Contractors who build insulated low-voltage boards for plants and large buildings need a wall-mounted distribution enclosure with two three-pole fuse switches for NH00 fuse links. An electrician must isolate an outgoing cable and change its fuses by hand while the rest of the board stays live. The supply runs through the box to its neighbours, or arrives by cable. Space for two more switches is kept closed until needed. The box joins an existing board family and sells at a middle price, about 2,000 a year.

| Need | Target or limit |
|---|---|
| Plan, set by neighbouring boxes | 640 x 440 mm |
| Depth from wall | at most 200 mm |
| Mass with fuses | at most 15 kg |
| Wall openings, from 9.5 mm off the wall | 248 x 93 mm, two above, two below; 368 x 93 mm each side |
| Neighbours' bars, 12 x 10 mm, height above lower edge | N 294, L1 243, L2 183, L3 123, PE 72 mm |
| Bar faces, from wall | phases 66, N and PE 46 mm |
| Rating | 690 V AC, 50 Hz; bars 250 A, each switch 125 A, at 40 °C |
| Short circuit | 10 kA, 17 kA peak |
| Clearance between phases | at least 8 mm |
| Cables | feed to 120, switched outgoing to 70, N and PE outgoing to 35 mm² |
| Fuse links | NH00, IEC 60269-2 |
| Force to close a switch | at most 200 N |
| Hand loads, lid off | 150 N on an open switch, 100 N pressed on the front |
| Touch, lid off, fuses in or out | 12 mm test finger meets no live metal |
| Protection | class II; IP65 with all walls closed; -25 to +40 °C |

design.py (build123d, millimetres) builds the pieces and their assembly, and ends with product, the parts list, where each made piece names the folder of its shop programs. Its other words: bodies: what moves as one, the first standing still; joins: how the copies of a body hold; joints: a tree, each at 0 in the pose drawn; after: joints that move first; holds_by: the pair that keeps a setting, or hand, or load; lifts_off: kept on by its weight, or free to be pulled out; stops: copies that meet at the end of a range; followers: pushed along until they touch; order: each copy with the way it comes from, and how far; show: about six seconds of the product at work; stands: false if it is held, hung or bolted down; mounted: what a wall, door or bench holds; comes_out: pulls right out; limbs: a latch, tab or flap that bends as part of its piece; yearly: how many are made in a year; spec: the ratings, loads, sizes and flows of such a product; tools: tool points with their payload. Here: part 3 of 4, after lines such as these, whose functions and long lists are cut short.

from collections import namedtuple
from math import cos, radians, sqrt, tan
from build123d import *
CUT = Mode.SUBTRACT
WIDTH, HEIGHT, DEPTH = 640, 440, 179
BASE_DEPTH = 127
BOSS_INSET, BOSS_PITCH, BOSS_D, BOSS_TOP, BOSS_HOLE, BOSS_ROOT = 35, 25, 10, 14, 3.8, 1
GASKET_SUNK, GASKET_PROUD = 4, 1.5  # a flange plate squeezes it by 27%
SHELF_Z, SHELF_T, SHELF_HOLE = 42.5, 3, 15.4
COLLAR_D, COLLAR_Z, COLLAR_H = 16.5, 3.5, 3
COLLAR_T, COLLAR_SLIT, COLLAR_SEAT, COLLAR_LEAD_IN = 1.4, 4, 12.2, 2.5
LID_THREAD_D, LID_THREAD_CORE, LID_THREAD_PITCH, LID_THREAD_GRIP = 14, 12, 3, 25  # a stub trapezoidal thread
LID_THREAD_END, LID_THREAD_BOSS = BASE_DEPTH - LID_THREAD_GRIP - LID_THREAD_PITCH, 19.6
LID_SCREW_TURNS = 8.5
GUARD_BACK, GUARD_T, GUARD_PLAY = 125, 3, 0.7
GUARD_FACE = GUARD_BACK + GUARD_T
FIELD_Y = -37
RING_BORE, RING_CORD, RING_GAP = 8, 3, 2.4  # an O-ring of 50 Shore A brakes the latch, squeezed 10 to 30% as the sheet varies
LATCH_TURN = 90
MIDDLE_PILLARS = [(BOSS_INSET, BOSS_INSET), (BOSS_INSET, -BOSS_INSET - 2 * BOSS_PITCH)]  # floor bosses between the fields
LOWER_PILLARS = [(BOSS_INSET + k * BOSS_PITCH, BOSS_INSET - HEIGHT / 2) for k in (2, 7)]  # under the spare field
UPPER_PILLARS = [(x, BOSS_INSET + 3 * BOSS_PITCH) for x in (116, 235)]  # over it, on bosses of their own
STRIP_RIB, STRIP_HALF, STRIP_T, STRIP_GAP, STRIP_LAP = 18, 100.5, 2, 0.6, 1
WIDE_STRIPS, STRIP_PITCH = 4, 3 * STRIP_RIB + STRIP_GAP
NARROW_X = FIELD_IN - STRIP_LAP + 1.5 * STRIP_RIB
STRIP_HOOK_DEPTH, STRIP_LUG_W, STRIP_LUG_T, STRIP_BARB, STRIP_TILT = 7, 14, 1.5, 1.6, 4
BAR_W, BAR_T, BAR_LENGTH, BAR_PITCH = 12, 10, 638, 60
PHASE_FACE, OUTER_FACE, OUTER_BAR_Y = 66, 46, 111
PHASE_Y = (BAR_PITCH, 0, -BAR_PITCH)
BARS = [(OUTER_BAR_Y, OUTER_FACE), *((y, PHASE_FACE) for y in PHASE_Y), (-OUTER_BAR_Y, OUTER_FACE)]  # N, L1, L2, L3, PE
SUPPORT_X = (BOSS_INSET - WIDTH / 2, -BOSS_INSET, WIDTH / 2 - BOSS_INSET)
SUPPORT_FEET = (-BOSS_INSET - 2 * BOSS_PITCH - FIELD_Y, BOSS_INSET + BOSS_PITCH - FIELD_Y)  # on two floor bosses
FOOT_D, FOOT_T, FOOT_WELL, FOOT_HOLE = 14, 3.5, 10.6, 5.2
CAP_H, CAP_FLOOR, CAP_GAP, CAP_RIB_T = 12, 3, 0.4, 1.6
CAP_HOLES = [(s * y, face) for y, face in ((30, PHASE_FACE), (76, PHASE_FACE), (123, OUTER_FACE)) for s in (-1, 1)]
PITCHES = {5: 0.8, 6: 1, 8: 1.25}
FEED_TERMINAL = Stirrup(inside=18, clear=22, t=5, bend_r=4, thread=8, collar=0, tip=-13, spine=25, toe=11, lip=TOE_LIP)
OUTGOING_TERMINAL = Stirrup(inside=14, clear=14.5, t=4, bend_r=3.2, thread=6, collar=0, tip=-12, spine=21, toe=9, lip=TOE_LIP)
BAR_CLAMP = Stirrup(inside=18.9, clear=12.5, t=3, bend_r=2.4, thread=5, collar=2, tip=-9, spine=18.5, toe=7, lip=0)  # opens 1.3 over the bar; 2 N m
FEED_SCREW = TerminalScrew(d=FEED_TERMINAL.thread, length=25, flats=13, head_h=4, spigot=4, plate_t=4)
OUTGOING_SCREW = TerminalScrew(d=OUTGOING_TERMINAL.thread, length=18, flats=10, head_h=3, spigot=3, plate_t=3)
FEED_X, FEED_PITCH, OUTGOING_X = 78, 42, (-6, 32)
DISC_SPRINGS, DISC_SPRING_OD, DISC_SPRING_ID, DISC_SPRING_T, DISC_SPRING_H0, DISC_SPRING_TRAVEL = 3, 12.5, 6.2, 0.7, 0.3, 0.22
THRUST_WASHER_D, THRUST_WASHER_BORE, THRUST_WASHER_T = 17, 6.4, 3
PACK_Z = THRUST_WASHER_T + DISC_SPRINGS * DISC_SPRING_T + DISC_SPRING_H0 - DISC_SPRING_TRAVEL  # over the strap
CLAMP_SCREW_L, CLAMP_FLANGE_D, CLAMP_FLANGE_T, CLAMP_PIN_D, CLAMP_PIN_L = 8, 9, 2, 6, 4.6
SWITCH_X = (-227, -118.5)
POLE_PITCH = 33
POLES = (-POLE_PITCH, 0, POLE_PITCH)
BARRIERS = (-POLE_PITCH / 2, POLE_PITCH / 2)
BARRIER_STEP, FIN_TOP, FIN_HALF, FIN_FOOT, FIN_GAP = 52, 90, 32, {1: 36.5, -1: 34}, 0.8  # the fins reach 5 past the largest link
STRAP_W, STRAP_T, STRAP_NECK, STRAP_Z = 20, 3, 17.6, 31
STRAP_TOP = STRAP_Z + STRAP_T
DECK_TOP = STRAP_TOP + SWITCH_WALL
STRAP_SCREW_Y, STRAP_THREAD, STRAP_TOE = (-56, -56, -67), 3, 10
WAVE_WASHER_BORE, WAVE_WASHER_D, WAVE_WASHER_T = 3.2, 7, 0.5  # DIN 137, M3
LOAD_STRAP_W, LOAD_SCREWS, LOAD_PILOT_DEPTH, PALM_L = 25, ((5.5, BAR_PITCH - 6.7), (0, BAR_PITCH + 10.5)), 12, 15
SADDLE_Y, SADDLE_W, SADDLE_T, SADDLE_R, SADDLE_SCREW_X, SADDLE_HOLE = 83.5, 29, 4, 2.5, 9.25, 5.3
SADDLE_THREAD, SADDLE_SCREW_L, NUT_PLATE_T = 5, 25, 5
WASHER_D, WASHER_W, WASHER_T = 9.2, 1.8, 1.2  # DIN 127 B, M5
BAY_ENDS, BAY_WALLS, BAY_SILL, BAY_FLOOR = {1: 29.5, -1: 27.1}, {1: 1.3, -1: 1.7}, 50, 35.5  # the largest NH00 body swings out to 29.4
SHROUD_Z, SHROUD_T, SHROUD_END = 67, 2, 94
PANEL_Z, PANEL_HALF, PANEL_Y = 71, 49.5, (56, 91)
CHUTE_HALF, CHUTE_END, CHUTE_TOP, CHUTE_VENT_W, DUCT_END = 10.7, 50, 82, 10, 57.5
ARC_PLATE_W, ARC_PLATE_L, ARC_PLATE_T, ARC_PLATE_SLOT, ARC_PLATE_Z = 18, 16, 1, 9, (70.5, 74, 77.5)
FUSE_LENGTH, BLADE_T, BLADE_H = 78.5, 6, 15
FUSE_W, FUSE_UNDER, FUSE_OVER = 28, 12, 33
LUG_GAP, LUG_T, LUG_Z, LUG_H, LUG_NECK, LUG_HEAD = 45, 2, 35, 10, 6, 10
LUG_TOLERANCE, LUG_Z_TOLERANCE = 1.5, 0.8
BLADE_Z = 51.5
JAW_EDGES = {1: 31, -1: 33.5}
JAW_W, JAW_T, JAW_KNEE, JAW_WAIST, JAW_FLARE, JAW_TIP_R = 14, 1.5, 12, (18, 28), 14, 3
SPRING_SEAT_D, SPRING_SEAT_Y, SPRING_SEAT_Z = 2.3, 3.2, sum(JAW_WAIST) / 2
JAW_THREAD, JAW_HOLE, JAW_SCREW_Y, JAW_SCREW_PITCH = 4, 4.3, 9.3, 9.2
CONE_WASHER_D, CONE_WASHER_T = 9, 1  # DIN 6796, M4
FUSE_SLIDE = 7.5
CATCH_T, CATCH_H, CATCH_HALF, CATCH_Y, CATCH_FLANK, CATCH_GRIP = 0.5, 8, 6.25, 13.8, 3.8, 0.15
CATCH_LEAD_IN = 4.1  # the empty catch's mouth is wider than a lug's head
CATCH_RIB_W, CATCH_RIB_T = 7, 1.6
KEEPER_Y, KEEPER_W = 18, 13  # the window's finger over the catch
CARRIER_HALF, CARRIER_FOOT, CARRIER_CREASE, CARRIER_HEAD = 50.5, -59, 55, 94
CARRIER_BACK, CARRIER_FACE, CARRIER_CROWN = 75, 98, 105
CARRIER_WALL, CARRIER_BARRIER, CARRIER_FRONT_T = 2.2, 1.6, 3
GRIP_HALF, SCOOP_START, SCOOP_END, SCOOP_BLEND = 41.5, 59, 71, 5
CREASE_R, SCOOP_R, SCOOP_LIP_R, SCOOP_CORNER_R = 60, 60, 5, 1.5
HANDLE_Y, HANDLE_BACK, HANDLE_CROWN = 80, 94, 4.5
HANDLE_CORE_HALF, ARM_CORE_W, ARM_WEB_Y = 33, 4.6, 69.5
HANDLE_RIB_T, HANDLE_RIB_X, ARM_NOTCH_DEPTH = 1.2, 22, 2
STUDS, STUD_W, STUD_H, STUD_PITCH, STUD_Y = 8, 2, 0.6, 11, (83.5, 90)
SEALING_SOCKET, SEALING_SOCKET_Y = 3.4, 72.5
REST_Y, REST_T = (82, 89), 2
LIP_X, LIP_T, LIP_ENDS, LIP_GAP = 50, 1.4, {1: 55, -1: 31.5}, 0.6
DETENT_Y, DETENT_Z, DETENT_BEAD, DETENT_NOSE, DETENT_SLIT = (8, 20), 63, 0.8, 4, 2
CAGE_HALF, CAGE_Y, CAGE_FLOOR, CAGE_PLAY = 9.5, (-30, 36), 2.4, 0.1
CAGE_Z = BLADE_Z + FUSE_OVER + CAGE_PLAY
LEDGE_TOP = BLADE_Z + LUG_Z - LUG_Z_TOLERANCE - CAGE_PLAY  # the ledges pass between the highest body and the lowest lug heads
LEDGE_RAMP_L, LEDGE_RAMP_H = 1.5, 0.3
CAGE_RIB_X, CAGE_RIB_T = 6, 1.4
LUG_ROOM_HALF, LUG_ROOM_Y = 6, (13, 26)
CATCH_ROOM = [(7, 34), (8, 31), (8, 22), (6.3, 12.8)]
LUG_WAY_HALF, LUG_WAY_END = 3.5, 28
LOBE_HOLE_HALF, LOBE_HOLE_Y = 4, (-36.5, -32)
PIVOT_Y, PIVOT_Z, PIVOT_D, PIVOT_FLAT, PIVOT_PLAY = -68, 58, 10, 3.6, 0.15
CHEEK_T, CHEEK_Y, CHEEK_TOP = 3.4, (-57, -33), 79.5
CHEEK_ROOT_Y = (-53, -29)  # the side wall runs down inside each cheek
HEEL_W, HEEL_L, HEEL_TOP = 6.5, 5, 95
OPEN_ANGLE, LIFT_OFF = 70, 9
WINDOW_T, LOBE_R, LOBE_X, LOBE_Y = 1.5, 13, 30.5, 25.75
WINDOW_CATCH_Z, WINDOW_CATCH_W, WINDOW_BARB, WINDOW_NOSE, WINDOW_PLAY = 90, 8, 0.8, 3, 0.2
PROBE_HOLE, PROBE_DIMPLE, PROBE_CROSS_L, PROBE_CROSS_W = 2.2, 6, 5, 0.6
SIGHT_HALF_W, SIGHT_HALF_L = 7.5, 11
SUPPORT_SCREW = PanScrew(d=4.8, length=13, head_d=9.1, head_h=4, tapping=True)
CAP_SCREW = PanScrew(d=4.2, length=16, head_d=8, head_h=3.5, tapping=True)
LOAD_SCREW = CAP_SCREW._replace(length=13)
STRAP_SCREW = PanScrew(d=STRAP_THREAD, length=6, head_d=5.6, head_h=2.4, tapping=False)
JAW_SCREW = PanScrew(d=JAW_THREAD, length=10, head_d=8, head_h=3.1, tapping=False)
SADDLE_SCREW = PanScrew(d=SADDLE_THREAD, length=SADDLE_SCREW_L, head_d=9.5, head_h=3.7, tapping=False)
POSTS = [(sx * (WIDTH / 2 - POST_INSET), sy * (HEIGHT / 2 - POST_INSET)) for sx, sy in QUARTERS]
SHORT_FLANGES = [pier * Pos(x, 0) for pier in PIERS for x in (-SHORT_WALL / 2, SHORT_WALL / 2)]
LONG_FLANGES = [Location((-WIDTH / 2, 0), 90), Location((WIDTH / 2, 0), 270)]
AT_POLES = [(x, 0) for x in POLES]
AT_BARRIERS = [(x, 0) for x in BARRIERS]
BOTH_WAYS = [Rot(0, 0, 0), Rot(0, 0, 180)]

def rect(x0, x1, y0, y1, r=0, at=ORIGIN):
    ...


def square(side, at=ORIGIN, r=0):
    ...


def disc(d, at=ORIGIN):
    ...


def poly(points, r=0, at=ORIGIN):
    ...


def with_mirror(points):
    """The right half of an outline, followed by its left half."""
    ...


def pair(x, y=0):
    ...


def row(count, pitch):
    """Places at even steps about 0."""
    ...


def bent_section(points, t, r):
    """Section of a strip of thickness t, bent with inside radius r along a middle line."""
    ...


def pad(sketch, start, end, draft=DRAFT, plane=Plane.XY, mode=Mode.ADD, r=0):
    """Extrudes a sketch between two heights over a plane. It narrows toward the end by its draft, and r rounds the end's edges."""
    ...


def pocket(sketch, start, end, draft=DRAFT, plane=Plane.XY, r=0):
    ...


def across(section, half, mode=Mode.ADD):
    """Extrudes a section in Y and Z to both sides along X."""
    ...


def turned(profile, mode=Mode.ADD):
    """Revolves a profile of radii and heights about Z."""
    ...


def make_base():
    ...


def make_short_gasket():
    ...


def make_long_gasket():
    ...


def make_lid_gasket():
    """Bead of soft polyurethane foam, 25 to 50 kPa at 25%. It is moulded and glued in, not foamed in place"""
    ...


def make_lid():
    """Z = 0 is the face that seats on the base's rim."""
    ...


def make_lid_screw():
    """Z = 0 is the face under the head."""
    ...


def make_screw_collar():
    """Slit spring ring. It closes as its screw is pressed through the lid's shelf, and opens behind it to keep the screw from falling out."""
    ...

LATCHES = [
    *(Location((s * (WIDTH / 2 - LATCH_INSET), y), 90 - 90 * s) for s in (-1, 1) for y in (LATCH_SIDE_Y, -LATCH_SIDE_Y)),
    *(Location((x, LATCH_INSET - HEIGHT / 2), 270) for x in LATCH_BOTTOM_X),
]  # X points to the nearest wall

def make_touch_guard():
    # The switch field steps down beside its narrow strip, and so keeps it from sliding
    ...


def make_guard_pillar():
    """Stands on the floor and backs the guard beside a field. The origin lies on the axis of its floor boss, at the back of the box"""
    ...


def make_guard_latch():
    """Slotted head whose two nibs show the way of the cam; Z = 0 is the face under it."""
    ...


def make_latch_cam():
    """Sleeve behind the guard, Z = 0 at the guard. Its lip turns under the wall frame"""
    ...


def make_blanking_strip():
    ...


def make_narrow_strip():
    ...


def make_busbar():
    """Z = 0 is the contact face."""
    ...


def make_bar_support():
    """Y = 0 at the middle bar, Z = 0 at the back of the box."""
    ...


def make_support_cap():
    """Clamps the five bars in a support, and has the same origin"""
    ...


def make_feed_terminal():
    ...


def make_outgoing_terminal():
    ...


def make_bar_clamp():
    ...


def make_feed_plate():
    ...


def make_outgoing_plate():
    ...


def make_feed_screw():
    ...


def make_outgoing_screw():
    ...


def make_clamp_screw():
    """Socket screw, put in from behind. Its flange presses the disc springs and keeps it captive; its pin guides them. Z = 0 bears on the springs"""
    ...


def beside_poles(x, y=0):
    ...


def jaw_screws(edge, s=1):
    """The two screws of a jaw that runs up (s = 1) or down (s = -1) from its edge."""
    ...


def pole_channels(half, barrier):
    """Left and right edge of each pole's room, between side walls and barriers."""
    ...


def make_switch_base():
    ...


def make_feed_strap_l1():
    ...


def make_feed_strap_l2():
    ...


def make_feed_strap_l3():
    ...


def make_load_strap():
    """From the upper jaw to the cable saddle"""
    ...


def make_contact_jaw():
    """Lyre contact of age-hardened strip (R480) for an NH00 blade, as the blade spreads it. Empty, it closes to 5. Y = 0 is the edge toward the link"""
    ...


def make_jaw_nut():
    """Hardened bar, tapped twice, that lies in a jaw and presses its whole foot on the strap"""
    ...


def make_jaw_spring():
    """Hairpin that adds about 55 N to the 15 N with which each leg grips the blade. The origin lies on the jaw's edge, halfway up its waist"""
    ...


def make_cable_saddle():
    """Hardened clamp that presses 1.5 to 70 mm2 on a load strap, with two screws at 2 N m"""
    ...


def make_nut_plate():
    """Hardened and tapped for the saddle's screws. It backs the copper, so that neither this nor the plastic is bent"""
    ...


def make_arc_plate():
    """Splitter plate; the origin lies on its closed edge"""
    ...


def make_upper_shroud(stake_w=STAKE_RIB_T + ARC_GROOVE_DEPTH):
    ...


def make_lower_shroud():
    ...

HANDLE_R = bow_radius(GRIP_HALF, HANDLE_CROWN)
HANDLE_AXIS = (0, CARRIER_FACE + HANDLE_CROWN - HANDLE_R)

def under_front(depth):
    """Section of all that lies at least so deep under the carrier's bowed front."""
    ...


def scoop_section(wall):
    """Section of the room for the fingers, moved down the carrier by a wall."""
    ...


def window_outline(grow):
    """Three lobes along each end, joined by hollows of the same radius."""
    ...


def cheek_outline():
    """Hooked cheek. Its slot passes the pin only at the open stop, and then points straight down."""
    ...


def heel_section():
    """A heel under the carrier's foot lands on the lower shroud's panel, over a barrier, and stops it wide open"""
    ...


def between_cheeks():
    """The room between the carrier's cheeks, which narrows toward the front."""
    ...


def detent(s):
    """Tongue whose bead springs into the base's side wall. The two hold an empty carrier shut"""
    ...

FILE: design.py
def make_fuse_carrier():
    inner, lug = CARRIER_HALF - CARRIER_WALL, LUG_GAP / 2
    cage_top = CAGE_Z + CAGE_FLOOR
    face_middle = rect(-inner, inner, CARRIER_FOOT + CARRIER_WALL, CARRIER_HEAD - CARRIER_WALL).face()
    handle_cells = (rect(-HANDLE_CORE_HALF, HANDLE_CORE_HALF, HANDLE_Y + CARRIER_WALL, CARRIER_HEAD - CARRIER_WALL - 0.4, 1)
                    - rect(-GRIP_HALF, GRIP_HALF, -HANDLE_RIB_T / 2, HANDLE_RIB_T / 2, at=[(0, (HANDLE_Y + CARRIER_HEAD) / 2)])
                    - rect(-HANDLE_RIB_T / 2, HANDLE_RIB_T / 2, HANDLE_Y, CARRIER_HEAD, at=pair(HANDLE_RIB_X)))
    with BuildPart() as bays:
        for x0, x1 in pole_channels(inner, CARRIER_BARRIER):
            pad(rect(x0, x1, CARRIER_FOOT + CARRIER_WALL, SCOOP_END), CARRIER_BACK, CARRIER_CROWN)
        across(under_front(CARRIER_FRONT_T) - scoop_section(CARRIER_WALL + 0.4), CARRIER_HALF, Mode.INTERSECT)
        # A cage in each bay, tied to the end walls by two ribs
        pocket(rect(-CAGE_HALF, CAGE_HALF, *CAGE_Y, 1, AT_POLES), CARRIER_CROWN, CAGE_Z)
        pocket(rect(-CAGE_RIB_T / 2, CAGE_RIB_T / 2, CARRIER_FOOT, SCOOP_END, at=beside_poles(CAGE_RIB_X)), CARRIER_CROWN, FIN_TOP)
        # A rung between the ribs takes a hook of the window
        pocket(rect(-CAGE_RIB_X, CAGE_RIB_X, LOBE_HOLE_Y[0] - CARRIER_BARRIER, LOBE_HOLE_Y[0], at=AT_POLES), CARRIER_CROWN, WINDOW_CATCH_Z)
    with BuildPart() as scoop:
        pad(rect(-GRIP_HALF, GRIP_HALF, 0, HANDLE_Y, SCOOP_CORNER_R), CARRIER_CROWN, CARRIER_BACK)
        across(scoop_section(0), CARRIER_HALF, Mode.INTERSECT)
        # Its corners blend more widely as it deepens
        for s in (-1, 1):
            apex = Vector(s * GRIP_HALF, SCOOP_START, CARRIER_FACE)
            side, slope = Vector(s * GRIP_HALF, SCOOP_END + SCOOP_BLEND, CARRIER_BACK), Vector(s * (GRIP_HALF - SCOOP_BLEND), SCOOP_END, CARRIER_BACK)
            split(bisect_by=Plane(apex, z_dir=(side - apex).cross(slope - apex) * s))
    with BuildPart() as recess:
        pad(window_outline(0.2), CARRIER_FACE, CARRIER_CROWN + 1, 0)
        across(under_front(WINDOW_T), CARRIER_HALF, CUT)
    with BuildPart() as studs:
        pad(square(STUD_W, [(x, y) for x in row(STUDS, STUD_PITCH) for y in STUD_Y]), CARRIER_FACE, CARRIER_CROWN, 0)
        pad(disc(2 * (HANDLE_R + STUD_H), [HANDLE_AXIS]), -CARRIER_HEAD, -HANDLE_Y, 0, Plane.XZ, Mode.INTERSECT)
    with BuildPart() as cheeks:
        across(cheek_outline(), CARRIER_HALF + CHEEK_T)
        add(between_cheeks(), mode=CUT)
    with BuildPart() as heels:
        pad(rect(-HEEL_W / 2, HEEL_W / 2, PIVOT_Y, 0, at=AT_BARRIERS), CARRIER_BACK, CARRIER_FACE)
        across(heel_section(), CARRIER_HALF, Mode.INTERSECT)
    with BuildPart() as carrier:
        # Bowed front and crowned handle
        pad(rect(-CARRIER_HALF, CARRIER_HALF, CARRIER_FOOT, CARRIER_HEAD), CARRIER_BACK, CARRIER_FACE, 0)
        across(under_front(0), CARRIER_HALF)
        fillet(carrier.edges().sort_by_distance((0, CARRIER_CREASE, CARRIER_FACE))[0], CREASE_R)
        pad(disc(2 * HANDLE_R, [HANDLE_AXIS]), -CARRIER_HEAD, 1 - HANDLE_Y, 0, Plane.XZ)
        pad(rect(-CARRIER_HALF, CARRIER_HALF, CARRIER_FOOT, CARRIER_HEAD, 1.5), CARRIER_BACK, CARRIER_CROWN + 1, mode=Mode.INTERSECT)
        fillet([edge for edge in carrier.edges() if edge.center().Z > CARRIER_FACE - 1 and not face_middle.is_inside((edge.center().X, edge.center().Y))], 1)
        add(studs.part)
        for hollow in (scoop, bays, recess):
            add(hollow.part, mode=CUT)
        # Room behind the ribbed handle; hollow arms, one with a socket and a notch for a sealing bolt
        pocket(rect(-GRIP_HALF, GRIP_HALF, HANDLE_Y - 2 * SCOOP_CORNER_R, CARRIER_HEAD + 1), CARRIER_BACK, HANDLE_BACK)
        pocket(handle_cells, HANDLE_BACK, CARRIER_FACE)
        arm = (GRIP_HALF + CARRIER_HALF) / 2
        pocket(rect(-ARM_CORE_W / 2, ARM_CORE_W / 2, ARM_WEB_Y + 1, CARRIER_HEAD - CARRIER_WALL, at=pair(arm)), CARRIER_BACK, CARRIER_FACE - CARRIER_WALL)
        pocket(rect(-ARM_CORE_W / 2, ARM_CORE_W / 2, CARRIER_CREASE - CARRIER_WALL, ARM_WEB_Y - 1, at=pair(arm)), CARRIER_BACK, CARRIER_FACE - CARRIER_FRONT_T)
        pocket(square(SEALING_SOCKET, [(arm, SEALING_SOCKET_Y)]), CARRIER_FACE, CARRIER_FACE - CARRIER_WALL, 0)
        pocket(rect(-SEALING_SOCKET / 2, SEALING_SOCKET / 2, HANDLE_Y, CARRIER_HEAD + 1, at=[(arm, 0)]), CARRIER_BACK, CARRIER_BACK + ARM_NOTCH_DEPTH)
        # Rests that stop on the upper shroud, lips that lap both shrouds and keep fingers from the links, detents and pivot cheeks
        pad(rect(-REST_T / 2, REST_T / 2, *REST_Y, at=pair(GRIP_HALF + REST_T / 2)), CARRIER_BACK, PANEL_Z)
        for s, slit in ((-1, DETENT_Y[0] - DETENT_SLIT), (1, DETENT_Y[1] + DETENT_SLIT)):
            for end, under in ((BAY_ENDS[s] - LIP_GAP, SHROUD_Z), (LIP_ENDS[s], SHROUD_Z + SHROUD_T)):
                pad(rect(-LIP_T / 2, LIP_T / 2, slit, s * end, at=pair(LIP_X - LIP_T / 2)), CARRIER_BACK, under + LIP_GAP)
        add([detent(-1), detent(1), cheeks.part])
        # The side walls back the cheeks' roots, which bear the pull against the open stop
        for s in (-1, 1):
            pad(rect(s * inner, s * CARRIER_HALF, *CHEEK_ROOT_Y), CARRIER_BACK, SHROUD_Z + SHROUD_T + LIP_GAP)
        # The barriers give way to the fins of the base, and back the two heels
        notch = poly([(s * (y + FIN_GAP), z) for s, foot in FIN_FOOT.items() for y, z in [(foot, CARRIER_BACK), (FIN_HALF, FIN_TOP + 0.5)][::s]])
        for x in BARRIERS:
            pocket(notch, x - CARRIER_WALL, x + CARRIER_WALL, 0, Plane.YZ)
        add(heels.part)
        # Each cage has a sight shaft, two rooms for the lugs, and slots that take an NH00 link's lugs
        pocket(rect(-SIGHT_HALF_W, SIGHT_HALF_W, -SIGHT_HALF_L, SIGHT_HALF_L, at=AT_POLES), CARRIER_CROWN, CAGE_Z)
        catch_room = poly(with_mirror(CATCH_ROOM), 0.8, AT_POLES)
        lug_room = rect(-LUG_ROOM_HALF, LUG_ROOM_HALF, -LUG_ROOM_Y[1], -LUG_ROOM_Y[0], 0.8, AT_POLES)
        pocket(catch_room + lug_room + rect(-LUG_WAY_HALF, LUG_WAY_HALF, -LUG_WAY_END, 0, 0.8, AT_POLES), CARRIER_CROWN, cage_top)
        pocket(rect(-LOBE_HOLE_HALF, LOBE_HOLE_HALF, *LOBE_HOLE_Y, at=AT_POLES), CARRIER_CROWN, CARRIER_FACE - 1)
        # IEC 60269-2: the lugs are 45 +-1.5 apart inside and 49 +-1.5 outside, and their heads begin 35 +-0.8 over the blades' lower edge
        neck, head, reach = LUG_NECK / 2 + 0.2, LUG_HEAD / 2 + 0.4, (LUG_T + LUG_TOLERANCE) / 2 + 0.4
        for s, end in ((1, lug), (-1, -lug - LUG_T - LUG_TOLERANCE / 2)):
            entry = s * (lug + LUG_T / 2) + FUSE_SLIDE
            pocket(poly(with_mirror([(neck, end), (neck, entry - reach), (head, entry - reach), (head, entry + reach)]), at=AT_POLES), CAGE_Z, cage_top, 0)
            # The heads ride up a ramp onto two ledges, sunk in the floor
            way = [(end, cage_top), (end, LEDGE_TOP), (entry - reach - LEDGE_RAMP_L, LEDGE_TOP), (entry - reach, LEDGE_TOP - LEDGE_RAMP_H), (entry - reach, cage_top)]
            for x in POLES:
                pocket(poly(way), x - head, x + head, 0, Plane.YZ)
        # A rib anchors the bow of each fuse catch
        pad(rect(-CATCH_RIB_W / 2, CATCH_RIB_W / 2, 0, CATCH_RIB_T, at=[(x, CATCH_Y + CATCH_T / 2) for x in POLES]), cage_top, cage_top + CATCH_H - 2)
        pocket(rect(-2, 2, -WINDOW_CATCH_W / 2 - 0.5, WINDOW_CATCH_W / 2 + 0.5, at=pair(POLE_PITCH + CAGE_HALF - 1)), CAGE_Z, WINDOW_CATCH_Z)
    return carrier.part


def window_leg(width):
    """Snap leg whose barb points along X from its face at X = 0"""
    tip = WINDOW_CATCH_Z - WINDOW_NOSE
    section = [(-WINDOW_T, CARRIER_CROWN), (0, CARRIER_CROWN), (0, WINDOW_CATCH_Z), (WINDOW_BARB, WINDOW_CATCH_Z), (WINDOW_BARB, WINDOW_CATCH_Z - 0.5), (-0.2, tip), (0.4 - WINDOW_T, tip)]
    with BuildPart() as leg:
        pad(poly(section), -width / 2, width / 2, 0, Plane.XZ)
        pad(square(width), CARRIER_CROWN, tip, mode=Mode.INTERSECT)
    return leg.part


def make_window():
    probes = [(pole, s * (LUG_GAP + LUG_T) / 2) for pole in POLES for s in (-1, 1)]
    side_leg, lobe_leg = window_leg(WINDOW_CATCH_W), window_leg(2 * LOBE_HOLE_HALF - 1)
    with BuildPart() as dimples:
        pad(disc(PROBE_DIMPLE, probes), CARRIER_FACE, CARRIER_CROWN, 0)
        across(under_front(0.4), CARRIER_HALF, CUT)
        for turn in (45, -45):
            pad(rect(-PROBE_CROSS_L / 2, PROBE_CROSS_L / 2, -PROBE_CROSS_W / 2, PROBE_CROSS_W / 2, at=[Location(probe, turn) for probe in probes]), CARRIER_FACE, CARRIER_CROWN, 0)
        across(under_front(0.6), CARRIER_HALF, CUT)
    with BuildPart() as legs:
        # They snap into the outer sight shafts and under the lower lobes
        add([way * Pos(POLE_PITCH + SIGHT_HALF_W - WINDOW_PLAY, 0) * side_leg for way in BOTH_WAYS])
        add([Location((x, LOBE_HOLE_Y[0] + WINDOW_PLAY), 270) * lobe_leg for x in POLES])
        # A finger lies across each fuse catch and keeps it down
        pad(rect(-KEEPER_W / 2, KEEPER_W / 2, -WINDOW_T / 2, WINDOW_T / 2, at=[(x, KEEPER_Y) for x in POLES]), CARRIER_CROWN, CAGE_Z + CAGE_FLOOR + CATCH_H + WINDOW_PLAY)
        across(under_front(WINDOW_T / 2), CARRIER_HALF, Mode.INTERSECT)
    with BuildPart() as window:
        pad(window_outline(0), CARRIER_FACE, CARRIER_CROWN + 1, 0)
        across(under_front(0) - under_front(WINDOW_T), CARRIER_HALF, Mode.INTERSECT)
        # A test probe reaches each lug
        add(dimples.part, mode=CUT)
        pocket(disc(PROBE_HOLE, probes), CARRIER_CROWN, CARRIER_FACE, 0)
        add(legs.part)
    return window.part


def make_fuse_catch():
    """Lyre spring. The upper lug clicks past its two crests, whose flanks then press it to the closed end of its slot."""
    corner = Vector(LUG_HEAD / 2, LUG_GAP / 2 + LUG_T) + Vector(1, 1).normalized() * (CATCH_T / 2 - CATCH_GRIP)
    knee, run, lead = corner.Y - (CATCH_HALF - corner.X), CATCH_FLANK * cos(radians(45)), CATCH_LEAD_IN * cos(radians(45))
    arm = [(CATCH_HALF - run + lead, knee + run + lead), (CATCH_HALF - run, knee + run), (CATCH_HALF, knee), (CATCH_HALF, CATCH_Y)]
    with BuildPart() as catch:
        pad(bent_section(with_mirror(arm), CATCH_T, 4 * CATCH_T), CAGE_Z + CAGE_FLOOR, CAGE_Z + CAGE_FLOOR + CATCH_H, 0)
    return catch.part


# ======== Bought parts

def make_fuse_link():
    """NH00 link; the origin lies in the middle of the blades' lower edge."""
    plate = with_mirror([(FUSE_W / 2 - 1.5, 1.5 - FUSE_UNDER), (FUSE_W / 2 - 1.5, FUSE_OVER - 1.5), (LUG_NECK / 2, FUSE_OVER - 1.5),
                         (LUG_NECK / 2, LUG_Z), (LUG_HEAD / 2, LUG_Z), (LUG_HEAD / 2, LUG_Z + LUG_H)])
    blade = with_mirror([(BLADE_T / 2 - 1.5, 0), (BLADE_T / 2, 2), (BLADE_T / 2, BLADE_H)])
    with BuildPart() as link:
        pad(rect(-FUSE_W / 2, FUSE_W / 2, -FUSE_UNDER, FUSE_OVER, 3), -LUG_GAP / 2, LUG_GAP / 2, 0, Plane.XZ)
        for s in (-1, 1):
            pad(poly(plate), s * LUG_GAP / 2, s * (LUG_GAP / 2 + LUG_T), 0, Plane.XZ)
        pad(poly(blade), -FUSE_LENGTH / 2, FUSE_LENGTH / 2, 0, Plane.XZ)
        pocket(disc(5), FUSE_OVER, FUSE_OVER - 0.5, 0)  # indicator
    return link.part


def make_pan_screw(size):
    """Pan head screw with a cross recess."""
    d, length, head_d, head_h, tapping = size
    tip = [(d / 2, 0.8 * d - length), (0.1 * d, -length)] if tapping else [(d / 2, 0.12 * d - length), (0.38 * d, -length)]
    with BuildPart() as screw:
        turned([(0, head_h), (0.31 * head_d, head_h), (head_d / 2, head_h / 2), (head_d / 2, 0), (d / 2, 0), *tip, (0, -length)])
        pocket(rect(-d / 2, d / 2, -d / 10, d / 10, at=[Rot(0, 0, 0), Rot(0, 0, 90)]), head_h, 0.45 * head_h, 0)
    return screw.part


def make_disc_spring():
    """DIN 2093, pressed by DISC_SPRING_TRAVEL."""
    outer, inner, cone = DISC_SPRING_OD / 2, DISC_SPRING_ID / 2, DISC_SPRING_H0 - DISC_SPRING_TRAVEL
    with BuildPart() as spring:
        turned([(outer, 0), (outer, DISC_SPRING_T), (inner, cone + DISC_SPRING_T), (inner, cone)])
    return spring.part


def make_thrust_washer():
    """DIN 7349, M6."""
    with BuildPart() as washer:
        pad(disc(THRUST_WASHER_D) - disc(THRUST_WASHER_BORE), 0, THRUST_WASHER_T, 0)
    return washer.part


def make_strap_washer():
    """DIN 137, pressed flat."""
    with BuildPart() as washer:
        pad(disc(WAVE_WASHER_D) - disc(WAVE_WASHER_BORE), 0, WAVE_WASHER_T, 0)
    return washer.part


def make_saddle_washer():
    """DIN 127 B, pressed flat."""
    with BuildPart() as washer:
        pad(disc(WASHER_D) - disc(WASHER_D - 2 * WASHER_W), 0, WASHER_T, 0)
        with Locations(Location((WASHER_D / 2, 0, WASHER_T / 2), (30, 0, 0))):
            Box(WASHER_D / 2, 0.3, 4 * WASHER_T, mode=CUT)
    return washer.part


def make_friction_ring():
    with BuildPart() as ring:
        Torus((RING_BORE + RING_CORD) / 2, RING_CORD / 2)
    return ring.part


def make_jaw_washer():
    """Conical spring washer DIN 6796, drawn pressed flat; free, it is 1.3 high."""
    with BuildPart() as washer:
        pad(disc(CONE_WASHER_D) - disc(JAW_HOLE), 0, CONE_WASHER_T, 0)
    return washer.part


# ======== Places in the product

ON_WALL = Location((0, 0, HEIGHT / 2 + GASKET_PROUD), (90, 0, 0))
ON_FIELD = ON_WALL * Pos(0, FIELD_Y, 0)
SUPPORTS = [ON_FIELD * Pos(x, 0, 0) for x in SUPPORT_X]
PILLARS = [ON_WALL * Location(boss, turn) for bosses, turn in ((MIDDLE_PILLARS, 0), (LOWER_PILLARS, 270), (UPPER_PILLARS, 90)) for boss in bosses]
FEET = [support * Pos(0, y, 0) for support in SUPPORTS for y in SUPPORT_FEET] + PILLARS
SWITCHES = [ON_FIELD * Pos(x, 0, PHASE_FACE) for x in SWITCH_X]
POLE_PLACES = [switch * Pos(x, 0, 0) for switch in SWITCHES for x in POLES]
CLAMP_PLACES = [switch * Pos(x, y, 0) for switch in SWITCHES for x, y in zip(POLES, PHASE_Y)]
JAW_PLACES = [pole * way * Pos(0, edge, STRAP_TOP) for way, edge in zip(BOTH_WAYS, JAW_EDGES.values()) for pole in POLE_PLACES]  # the upper six, then the lower six
JAW_BOLTS = [jaw * Pos(*hole, -STRAP_T) * Rot(180, 0, 0) for jaw in JAW_PLACES for hole in jaw_screws(0)]  # from behind the straps; class 8.8, 2.5 N m
STRAP_BOLTS = [switch * Pos(x, y, DECK_TOP) for switch in SWITCHES for x, y in zip(POLES, STRAP_SCREW_Y)]
SADDLE_BOLTS = [pole * Pos(*hole, 0) for pole in POLE_PLACES for hole in pair(SADDLE_SCREW_X, SADDLE_Y)]
# The terminals hang on their bars from above, and are delivered empty and screwed down. The outgoing ones stand beside the switches
FEED_PLACES = [ON_FIELD * Pos(FEED_X + k * FEED_PITCH, *bar) for k, bar in enumerate(BARS)]
OUTGOING_PLACES = [ON_FIELD * Pos(x, *bar) for bar in (BARS[0], BARS[-1]) for x in OUTGOING_X]

if __name__ == "__main__":
    short_gasket, long_gasket, lid_screw, screw_collar = make_short_gasket(), make_long_gasket(), make_lid_screw(), make_screw_collar()
    guard_latch, latch_cam, blanking_strip, narrow_strip = make_guard_latch(), make_latch_cam(), make_blanking_strip(), make_narrow_strip()
    busbar, bar_support, support_cap, guard_pillar = make_busbar(), make_bar_support(), make_support_cap(), make_guard_pillar()
    feed_terminal, feed_plate, outgoing_terminal, outgoing_plate = make_feed_terminal(), make_feed_plate(), make_outgoing_terminal(), make_outgoing_plate()
    switch_base, upper_shroud, lower_shroud, arc_plate = make_switch_base(), make_upper_shroud(), make_lower_shroud(), make_arc_plate()
    strap_l1, strap_l2, strap_l3, load_strap = make_feed_strap_l1(), make_feed_strap_l2(), make_feed_strap_l3(), make_load_strap()
    bar_clamp, contact_jaw, jaw_spring, jaw_nut, cable_saddle = make_bar_clamp(), make_contact_jaw(), make_jaw_spring(), make_jaw_nut(), make_cable_saddle()
    fuse_carrier, window, fuse_catch, fuse_link = make_fuse_carrier(), make_window(), make_fuse_catch(), make_fuse_link()
    support_screw, cap_screw, load_screw = make_pan_screw(SUPPORT_SCREW), make_pan_screw(CAP_SCREW), make_pan_screw(LOAD_SCREW)
    strap_screw, saddle_screw, jaw_screw, jaw_washer = make_pan_screw(STRAP_SCREW), make_pan_screw(SADDLE_SCREW), make_pan_screw(JAW_SCREW), make_jaw_washer()
    nut_plate, saddle_washer, strap_washer, friction_ring = make_nut_plate(), make_saddle_washer(), make_strap_washer(), make_friction_ring()
    feed_screw, outgoing_screw, clamp_screw = make_feed_screw(), make_outgoing_screw(), make_clamp_screw()
    disc_spring, thrust_washer = make_disc_spring(), make_thrust_washer()

    assembly = Compound(children=[
        ON_WALL * make_base(),  # Base-1
        *[ON_WALL * flange * Rot(90, 0, 0) * short_gasket for flange in SHORT_FLANGES],  # Short gasket
        *[ON_WALL * flange * Rot(90, 0, 0) * long_gasket for flange in LONG_FLANGES],  # Long gasket
        ON_WALL * Pos(0, 0, BASE_DEPTH) * make_lid_gasket(),  # Lid gasket-1
        ON_WALL * Pos(0, 0, BASE_DEPTH) * make_lid(),  # Lid-1
        *[ON_WALL * Pos(*post, BASE_DEPTH + SHELF_Z) * lid_screw for post in POSTS],  # Lid screw
        *[ON_WALL * Pos(*post, BASE_DEPTH + COLLAR_Z) * screw_collar for post in POSTS],  # Screw collar
        ON_WALL * Pos(0, 0, GUARD_BACK) * make_touch_guard(),  # Touch guard-1
        *[ON_WALL * latch * Pos(0, 0, GUARD_FACE) * guard_latch for latch in LATCHES],  # Guard latch
        *[ON_WALL * latch * Pos(0, 0, GUARD_BACK) * latch_cam for latch in LATCHES],  # Latch cam
        *[ON_WALL * latch * Pos(0, 0, GUARD_BACK - RING_GAP / 2) * friction_ring for latch in LATCHES],  # Friction ring
        *[ON_FIELD * Pos(NARROW_X - STRIP_RIB + k * STRIP_PITCH, 0, GUARD_FACE) * blanking_strip for k in range(1, WIDE_STRIPS + 1)],  # Blanking strip
        *[ON_FIELD * way * Pos(NARROW_X, 0, GUARD_FACE) * narrow_strip for way in BOTH_WAYS],  # Narrow strip
        *[support * bar_support for support in SUPPORTS],  # Bar support
        *[pillar * guard_pillar for pillar in PILLARS],  # Guard pillar
        *[foot * Pos(0, 0, BOSS_TOP + FOOT_T) * support_screw for foot in FEET],  # Support screw
        *[ON_FIELD * Pos(0, *bar) * busbar for bar in BARS],  # Busbar
        *[support * support_cap for support in SUPPORTS],  # Support cap
        *[support * Pos(0, y, face + CAP_FLOOR) * cap_screw for support in SUPPORTS for y, face in CAP_HOLES],  # Cap screw
        *[place * feed_terminal for place in FEED_PLACES],  # Feed terminal
        *[place * feed_plate for place in FEED_PLACES],  # Feed plate
        *[place * Pos(0, 0, FEED_SCREW.plate_t) * feed_screw for place in FEED_PLACES],  # Feed screw
        *[place * outgoing_terminal for place in OUTGOING_PLACES],  # Outgoing terminal
        *[place * outgoing_plate for place in OUTGOING_PLACES],  # Outgoing plate
        *[place * Pos(0, 0, OUTGOING_SCREW.plate_t) * outgoing_screw for place in OUTGOING_PLACES],  # Outgoing screw
        *[switch * switch_base for switch in SWITCHES],  # Switch base
        *[pole * strap_l1 for pole in POLE_PLACES[0::3]],  # Feed strap L1
        *[pole * strap_l2 for pole in POLE_PLACES[1::3]],  # Feed strap L2
        *[pole * strap_l3 for pole in POLE_PLACES[2::3]],  # Feed strap L3
        *[bolt * strap_washer for bolt in STRAP_BOLTS],  # Strap washer
        *[bolt * Pos(0, 0, WAVE_WASHER_T) * strap_screw for bolt in STRAP_BOLTS],  # Feed strap screw
        *[place * bar_clamp for place in CLAMP_PLACES],  # Bar clamp
        *[place * Pos(0, 0, STRAP_T + PACK_Z) * clamp_screw for place in CLAMP_PLACES],  # Clamp screw
        *[place * Pos(0, 0, STRAP_T + THRUST_WASHER_T + k * DISC_SPRING_T) * disc_spring for place in CLAMP_PLACES for k in reversed(range(DISC_SPRINGS))],  # Disc spring
        *[place * Pos(0, 0, STRAP_T) * thrust_washer for place in CLAMP_PLACES],  # Thrust washer
        *[pole * Pos(0, 0, STRAP_Z) * load_strap for pole in POLE_PLACES],  # Load strap
        *[pole * Pos(*hole, STRAP_TOP) * load_screw for pole in POLE_PLACES for hole in LOAD_SCREWS],  # Load strap screw
        *[pole * Pos(0, SADDLE_Y, STRAP_TOP) * cable_saddle for pole in POLE_PLACES],  # Cable saddle
        *[pole * Pos(0, SADDLE_Y, STRAP_Z - NUT_PLATE_T) * nut_plate for pole in POLE_PLACES],  # Nut plate
        *[bolt * Pos(0, 0, STRAP_TOP + SADDLE_T) * saddle_washer for bolt in SADDLE_BOLTS],  # Saddle washer
        *[bolt * Pos(0, 0, STRAP_TOP + SADDLE_T + WASHER_T) * saddle_screw for bolt in SADDLE_BOLTS],  # Saddle screw
        *[place * contact_jaw for place in JAW_PLACES],  # Contact jaw
        *[place * Pos(0, 0, JAW_T) * jaw_nut for place in JAW_PLACES],  # Jaw nut
        *[bolt * jaw_washer for bolt in JAW_BOLTS],  # Jaw washer
        *[bolt * Pos(0, 0, CONE_WASHER_T) * jaw_screw for bolt in JAW_BOLTS],  # Jaw screw
        *[place * Pos(0, 0, SPRING_SEAT_Z) * jaw_spring for place in JAW_PLACES],  # Jaw spring
        *[switch * upper_shroud for switch in SWITCHES],  # Upper shroud
        *[switch * lower_shroud for switch in SWITCHES],  # Lower shroud
        *[pole * Pos(0, CHUTE_END - SHROUD_T, z) * arc_plate for pole in POLE_PLACES for z in ARC_PLATE_Z],  # Arc plate
        *[switch * fuse_carrier for switch in SWITCHES],  # Fuse carrier
        *[switch * window for switch in SWITCHES],  # Window
        *[pole * fuse_catch for pole in POLE_PLACES],  # Fuse catch
        *[pole * Pos(0, 0, BLADE_Z) * fuse_link for pole in POLE_PLACES],  # Fuse link
    ])


# ======== The product

def copy(piece, *numbers):
    return [f"{piece}-{n}" for n in numbers]


def every(piece, count):
    return copy(piece, *range(1, count + 1))


def at(place):
    return [round(v, 2) for v in place.position]


def made(material, finish, *names, **more):
    return {name: {"folder": name.lower().replace(" ", "_"), "material": material, "finish": finish, **more} for name in names}


def metric(male, d, start, end):
    return [{"male": male, "d": d, "pitch": PITCHES[d], "from": [0, 0, start], "to": [0, 0, end]}]


def stirrup(name, size):
    return made("structural steel S355", "zinc steel", name, threads=metric(False, size.thread, size.clear + size.t + size.collar, size.clear))

def pan_screw(size):
    return {"bought": f"TAPPING {size.d}x{size.length}" if size.tapping else f"ISO7045 M{size.d}x{size.length}"}


def put(copies, *path, **more):
    """A step of the order: the copies, and their way from their place outward."""
    return {"put": copies, **({"path": list(path)} if path else {}), **more}


def front(mm):
    return [0, -mm, 0]


def up(mm):
    return [0, 0, mm]


def right(mm):
    return [mm, 0, 0]


def poles_of(switch):
    return range(3 * switch - 2, 3 * switch + 1)


def feed_strap(pole):
    return f"Feed strap L{(pole - 1) % 3 + 1}-{(pole + 2) // 3}"


def arc_plates(switch):
    count = len(POLES) * len(ARC_PLATE_Z)
    return every("Arc plate", switch * count)[-count:]


def jaw_steps(n):
    return [put(copy("Contact jaw", n), front(20)), put(copy("Jaw nut", n), up(25), front(40)),
            *(put(copy(piece, bolt), front(-15)) for bolt in (2 * n - 1, 2 * n) for piece in ("Jaw washer", "Jaw screw"))]


def switch_steps(n):
    poles, screws = poles_of(n), range(6 * n - 5, 6 * n + 1)
    steps = [put(copy("Switch base", n)), put(copy("Nut plate", *poles), front(60))]
    for p in poles:
        steps += [
            {"group": f"bar clamp {p}", "steps": [
                put(copy("Bar clamp", p)), put(copy("Clamp screw", p), front(-40)),
                *(put([spring], front(-30)) for spring in every("Disc spring", p * DISC_SPRINGS)[-DISC_SPRINGS:]), put(copy("Thrust washer", p), front(-30))]},
            {"group": f"feed contact {p}", "steps": [
                put([feed_strap(p)]), *jaw_steps(p + 6), put([f"@bar clamp {p}"], up(45))]},
            put([f"@feed contact {p}"], front(-90)),
            {"group": f"load contact {p}", "steps": [put(copy("Load strap", p)), *jaw_steps(p)]},
            put([f"@load contact {p}"], front(60)),
        ]
    steps += [
        put(copy("Strap washer", *poles), front(60)),
        put(copy("Feed strap screw", *poles) + copy("Load strap screw", *screws), front(60)),
        put(copy("Jaw spring", *poles), up(16), front(30)),
        put(copy("Jaw spring", *(p + 6 for p in poles)), up(-16), front(30)),
        put(copy("Cable saddle", *poles), front(60)),
        put(copy("Saddle washer", *screws), front(60)),
        put(copy("Saddle screw", *screws), front(60)),
    ]
    return [
        {"group": f"switch {n}", "steps": steps},
        put([f"@switch {n}"], up(16), front(120)),
        {"group": f"arc chutes {n}", "steps": [put(copy("Upper shroud", n)), put(arc_plates(n), up(-30))]},
        put([f"@arc chutes {n}"], front(60)),
        put(copy("Lower shroud", n), front(60)),
    ]


def carrier_steps(n):
    return [
        {"group": f"carrier {n}", "steps": [
            put(copy("Fuse carrier", n)), put(copy("Fuse catch", *poles_of(n)), front(30)), put(copy("Window", n), front(30)),
            put(copy("Fuse link", *poles_of(n)), up(FUSE_SLIDE), front(-50))]},
        put([f"@carrier {n}"], up(LIFT_OFF), front(80), turn={"at": PIVOTS[n - 1], "axis": [1, 0, 0], "angle": OPEN_ANGLE}),
    ]


def cam_steps(n):
    """A cam comes in shut, through the nearest open wall. The maker snaps it on its latch at the bench, and turns it shut in the box"""
    path = [front(-24), up(-50)] if n > 4 else [front(-17), up(-20), front(-7), right(50 if n > 2 else -50)]
    return [
        {"group": f"cam {n}", "steps": [put(copy("Latch cam", n)), put(copy("Friction ring", n), front(5))]},
        put([f"@cam {n}"], *path),
    ]


def lid_screw_steps(n):
    """The maker presses the screw into the loose lid, and turns it into its post afterwards"""
    return [
        {"group": f"captive screw {n}", "steps": [put(copy("Lid screw", n)), put(copy("Screw collar", n), front(-40))]},
        put([f"@captive screw {n}"], front(70)),
    ]


def terminal_steps(kind, n, place):
    """A shut terminal slides on from the bar's end. Opened, it also hooks on from the front."""
    return [
        {"group": f"{kind} terminal {n}", "steps": [
            put(copy(f"{kind} terminal", n)), put(copy(f"{kind} screw", n), front(40)), put(copy(f"{kind} plate", n), front(-30))]},
        put([f"@{kind} terminal {n}"], right(WIDTH / 2 + 20 - at(place)[0])),
    ]


def strip_step(strips, s):
    """Strips are hooked behind the field's upper (s = 1) or lower (s = -1) edge, and swung in until their clips snap."""
    hinge = {"at": at(ON_FIELD * Pos(0, s * STRIP_HALF, GUARD_FACE)), "axis": [-s, 0, 0], "angle": STRIP_TILT}
    return put(strips, up(-s * STRIP_BARB), front(30), turn=hinge)


GREY, SWITCH_GREY, GREEN = "#d6d7d2 plastic", "#d9dadb plastic", "#62b81e plastic"
OUT = front(1)
PIVOTS = [at(switch * Pos(0, PIVOT_Y, PIVOT_Z)) for switch in SWITCHES]
SCREW_NUMBERS, LATCH_NUMBERS = range(1, len(POSTS) + 1), range(1, len(LATCHES) + 1)
GASKETS = [*every("Short gasket", len(SHORT_FLANGES)), *every("Long gasket", len(LONG_FLANGES)), "Lid gasket-1"]
STRIPS = every("Blanking strip", WIDE_STRIPS) + copy("Narrow strip", 1, 2)
BUSBARS, CAPS = every("Busbar", len(BARS)), every("Support cap", len(SUPPORTS))
TERMINALS = [(kind, n, place) for kind, places in (("Outgoing", OUTGOING_PLACES), ("Feed", FEED_PLACES)) for n, place in enumerate(places, 1)]
LID_AWAY, GUARD_AWAY = 480, 260
SCREWS_UNDONE = {f"lid screw {n}": 360 * LID_SCREW_TURNS for n in SCREW_NUMBERS}
SCREW_AWAY = 360 * (LID_SCREW_TURNS + LID_AWAY / LID_THREAD_PITCH)  # past its thread a screw turns no more, but hangs in the lid by its collar
SCREWS_AWAY = dict.fromkeys(SCREWS_UNDONE, SCREW_AWAY)
LID_OFF = {**SCREWS_AWAY, "lid": LID_AWAY}
UNLATCHED = {f"latch {n}": LATCH_TURN for n in LATCH_NUMBERS}
DETENTS = {f"{side} detent {n}": (n, s) for n in (1, 2) for side, s in (("left", -1), ("right", 1))}
DETENT_BEND = 3.5
LID_THREAD = {"d": LID_THREAD_D, "pitch": LID_THREAD_PITCH}
HAND_PULL, HAND_PUSH = 150, 100  # N, on a switch's handle and on the guard
FAULT_KA, FAULT_PEAK = 10, 1.7
FAULT_FORCE = 0.2 * (FAULT_PEAK * FAULT_KA) ** 2 * (SUPPORT_X[2] - SUPPORT_X[1]) / BAR_PITCH  # between two phase bars, on the longer span

# Supply: 3 x 400 to 690 V AC with N and PE, 250 A, through the feed terminals or from the next box's bars.
# Each pole, 160 A in free air and 125 A in this box: bar, feed strap, lower jaw, fuse link, upper jaw, load strap, cable saddle. N and PE leave at the outgoing terminals.
# The box holds no wires: feed and outgoing cables, flange plates and box connectors are the installer's.
product = {
    "name": "NH00 fuse switch distribution enclosure",
    "yearly": 2000,
    "pieces": {
        **made("PC V0", GREY, "Base", threads=[
            {"male": False, **LID_THREAD, "from": [*post, BASE_DEPTH], "to": [*post, LID_THREAD_END]} for post in POSTS]),
        **made("foam", "black rubber", "Short gasket", "Long gasket", "Lid gasket"),
        **made("PC", "#505050 clear", "Lid"),
        **made("PA6-GF30", GREEN, "Lid screw", threads=[
            {"male": True, **LID_THREAD, "from": [0, 0, COLLAR_Z - COLLAR_LEAD_IN - SHELF_Z], "to": [0, 0, -SHELF_Z - LID_THREAD_GRIP]}]),
        **made("PA6", GREEN, "Screw collar", flexible=True),
        **made("PC V0", SWITCH_GREY, "Touch guard"),
        **made("PA6-GF30", "#3c3c3e plastic", "Guard latch", "Latch cam"),
        **made("PC-ABS V0", SWITCH_GREY, "Blanking strip", "Narrow strip", "Guard pillar"),
        **made("copper ETP", "copper", "Busbar"),
        **made("PA6-GF30 V0", SWITCH_GREY, "Bar support", "Support cap", "Switch base", "Lower shroud", "Fuse carrier"),
        **made("PA6-GF30 V0", SWITCH_GREY, "Upper shroud", set=True),
        **stirrup("Feed terminal", FEED_TERMINAL),
        **stirrup("Outgoing terminal", OUTGOING_TERMINAL),
        **stirrup("Bar clamp", BAR_CLAMP),
        **made("steel C45", "zinc steel", "Cable saddle", "Nut plate", "Jaw nut", "Feed plate", "Outgoing plate"),
        **made("steel DC01", "zinc steel", "Arc plate"),
        **made("cold-heading steel C10C", "zinc steel", "Feed screw", set=True, threads=metric(True, FEED_SCREW.d, 0, FEED_SCREW.length)),
        **made("cold-heading steel C10C", "zinc steel", "Outgoing screw", set=True, threads=metric(True, OUTGOING_SCREW.d, 0, OUTGOING_SCREW.length)),
        **made("bolt steel 23MnB4", "zinc steel", "Clamp screw", threads=metric(True, BAR_CLAMP.thread, CLAMP_FLANGE_T + CLAMP_SCREW_L, CLAMP_FLANGE_T + PITCHES[BAR_CLAMP.thread])),
        **made("copper ETP", "tin", "Feed strap L1", "Feed strap L2", "Feed strap L3", "Load strap"),
        **made("copper CuCr1Zr", "silver", "Contact jaw"),
        **made("stainless spring steel 301", "stainless steel", "Jaw spring"),
        **made("stainless spring steel 301", "stainless steel", "Fuse catch", flexible=True),
        **made("PC V0", "translucent #0884a3 plastic", "Window"),
        # Only the link's body is ceramic: its blades, end plates and lugs are live metal
        "Fuse link": {"bought": "NH00 fuse link gG 125 A 690 V", "material": "ceramic steatite", "finish": "white ceramic", "grams": 140},
        "Friction ring": {"bought": f"ORING {RING_BORE}x{RING_CORD}"},
        "Support screw": pan_screw(SUPPORT_SCREW),
        "Cap screw": pan_screw(CAP_SCREW),
        "Load strap screw": pan_screw(LOAD_SCREW),
        "Feed strap screw": pan_screw(STRAP_SCREW),
        "Saddle screw": pan_screw(SADDLE_SCREW),
        "Saddle washer": {"bought": "spring lock washer M5, DIN 127 B, 5.1 x 9.2 x 1.2", "material": "zinc steel", "finish": "zinc steel", "grams": 0.36},
        "Strap washer": {"bought": f"DIN137 M{STRAP_THREAD}"},
        "Disc spring": {"bought": "disc spring DIN 2093 A, 12.5 x 6.2 x 0.7, 660 N", "material": "spring steel 51CrV4", "finish": "blackened steel", "grams": 0.51},
        "Thrust washer": {"bought": "heavy plain washer M6, DIN 7349, 6.4 x 17 x 3, 200 HV", "material": "zinc steel", "finish": "zinc steel", "grams": 4.6},
        "Jaw screw": pan_screw(JAW_SCREW),
        "Jaw washer": {"bought": "conical spring washer M4, DIN 6796, 4.3 x 9 x 1", "material": "spring steel", "finish": "zinc steel", "grams": 0.38},
    },
    "bodies": {
        "box": ["Base-1"],
        "lid": ["Lid-1"],
        **{f"lid screw {n}": copy("Lid screw", n) + copy("Screw collar", n) for n in SCREW_NUMBERS},
        "guard": ["Touch guard-1", *STRIPS],
        **{f"latch {n}": copy("Guard latch", n) + copy("Latch cam", n) + copy("Friction ring", n) for n in LATCH_NUMBERS},
        **{f"carrier {n}": copy("Fuse carrier", n) + copy("Window", n) + copy("Fuse catch", *poles_of(n)) + copy("Fuse link", *poles_of(n)) for n in (1, 2)},
    },
    "joins": [
        *([gasket, "Base-1", "glue"] for gasket in GASKETS),
        *([f"Screw collar-{n}", f"Lid screw-{n}", "snap"] for n in SCREW_NUMBERS),
        *([strip, "Touch guard-1", "snap"] for strip in STRIPS),
        *([f"Latch cam-{n}", f"Guard latch-{n}", "snap"] for n in LATCH_NUMBERS),
        *([f"{shroud}-{n}", f"Switch base-{n}", "snap"] for shroud in ("Upper shroud", "Lower shroud") for n in (1, 2)),
        *([f"Window-{n}", f"Fuse carrier-{n}", "snap"] for n in (1, 2)),
        # A link's lugs hang behind the carrier's ledges with the play that their tolerance needs; the catch's arms grip the upper one
        *([f"Fuse catch-{n}", f"Fuse link-{n}", "clamp"] for n in range(1, len(POLE_PLACES) + 1)),
        # The shroud's ribs are heat-staked over the arc plates, from the open side of the loose shroud
        *([f"Upper shroud-{n}", plate, "stake"] for n in (1, 2) for plate in arc_plates(n)),
        # A pressure plate swivels on its screw's riveted spigot
        *([f"{kind} screw-{n}", f"{kind} plate-{n}", "stake"] for kind, n, _ in TERMINALS),
        # Each bar is clamped between cap and support by the cap's screws
        *([cap, bar, "clamp"] for bar in BUSBARS for cap in CAPS),
        *([f"Jaw spring-{n}", f"Contact jaw-{n}", "snap"] for n in range(1, len(JAW_PLACES) + 1)),
    ],
    "joints": [
        # Lid and guard have no guides: they are lifted off by hand
        {"name": "lid", "type": "slide", "on": "box", "moves": "lid", "at": at(ON_WALL * Pos(0, 0, BASE_DEPTH)), "axis": OUT,
         "range": [0, LID_AWAY], "after": SCREWS_AWAY, "comes_out": True},
        *({"name": f"lid screw {n}", "type": "screw", "on": "box", "moves": f"lid screw {n}", "at": at(ON_WALL * Pos(*post, BASE_DEPTH)), "axis": OUT,
           "pitch": LID_THREAD_PITCH, "range": [0, SCREW_AWAY], "comes_out": True} for n, post in zip(SCREW_NUMBERS, POSTS)),
        # All six jaws and both detents hold a carrier shut, and its weight holds it open and on its pins. Only wide open can it be lifted off them
        *({"name": f"switch {n}", "type": "hinge", "on": "box", "moves": f"carrier {n}", "at": PIVOTS[n - 1], "axis": [1, 0, 0],
           "range": [0, OPEN_ANGLE], "after": LID_OFF, "holds_by": [f"Contact jaw-{3 * n}", f"Fuse link-{3 * n}"], "lifts_off": True} for n in (1, 2)),
        {"name": "guard", "type": "slide", "on": "box", "moves": "guard", "at": at(ON_WALL * Pos(0, 0, GUARD_BACK)), "axis": OUT,
         "range": [0, GUARD_AWAY], "after": {**LID_OFF, **UNLATCHED}, "comes_out": True},
        *({"name": f"latch {n}", "type": "hinge", "on": "guard", "moves": f"latch {n}", "at": at(ON_WALL * latch * Pos(0, 0, GUARD_FACE)), "axis": OUT,
           "range": [0, LATCH_TURN], "after": LID_OFF, "holds_by": [f"Friction ring-{n}", "Touch guard-1"]} for n, latch in zip(LATCH_NUMBERS, LATCHES)),
    ],
    "limbs": [
        {"name": name, "of": f"Fuse carrier-{n}", "at": at(SWITCHES[n - 1] * Pos(s * (LIP_X - LIP_T / 2), sum(DETENT_Y) / 2, CARRIER_BACK)), "axis": up(s), "range": [0, DETENT_BEND],
         "box": [[s * LIP_X - 2 * LIP_T, DETENT_Y[0] - 1, DETENT_Z - DETENT_NOSE - 1], [s * LIP_X + 2 * LIP_T, DETENT_Y[1] + 1, CARRIER_BACK - 0.5]]} for name, (n, s) in DETENTS.items()],
    "followers": [{"joint": name, "between": [name, f"Switch base-{n}"], "toward": -1} for name, (n, _) in DETENTS.items()],
    "stops": [
        {"joint": "lid", "at": 0, "between": ["Lid-1", "Base-1"]},
        {"joint": "guard", "at": 0, "between": ["Touch guard-1", "Base-1"]},
        *({"joint": f"switch {n}", "at": angle, "between": [f"Fuse carrier-{n}", f"{piece}-{n}"]}
          for n in (1, 2) for angle, piece in ((0, "Upper shroud"), (OPEN_ANGLE, "Lower shroud"))),
        *({"joint": f"latch {n}", "at": angle, "between": [f"Latch cam-{n}", "Base-1"]} for n in LATCH_NUMBERS for angle in (0, LATCH_TURN)),
    ],
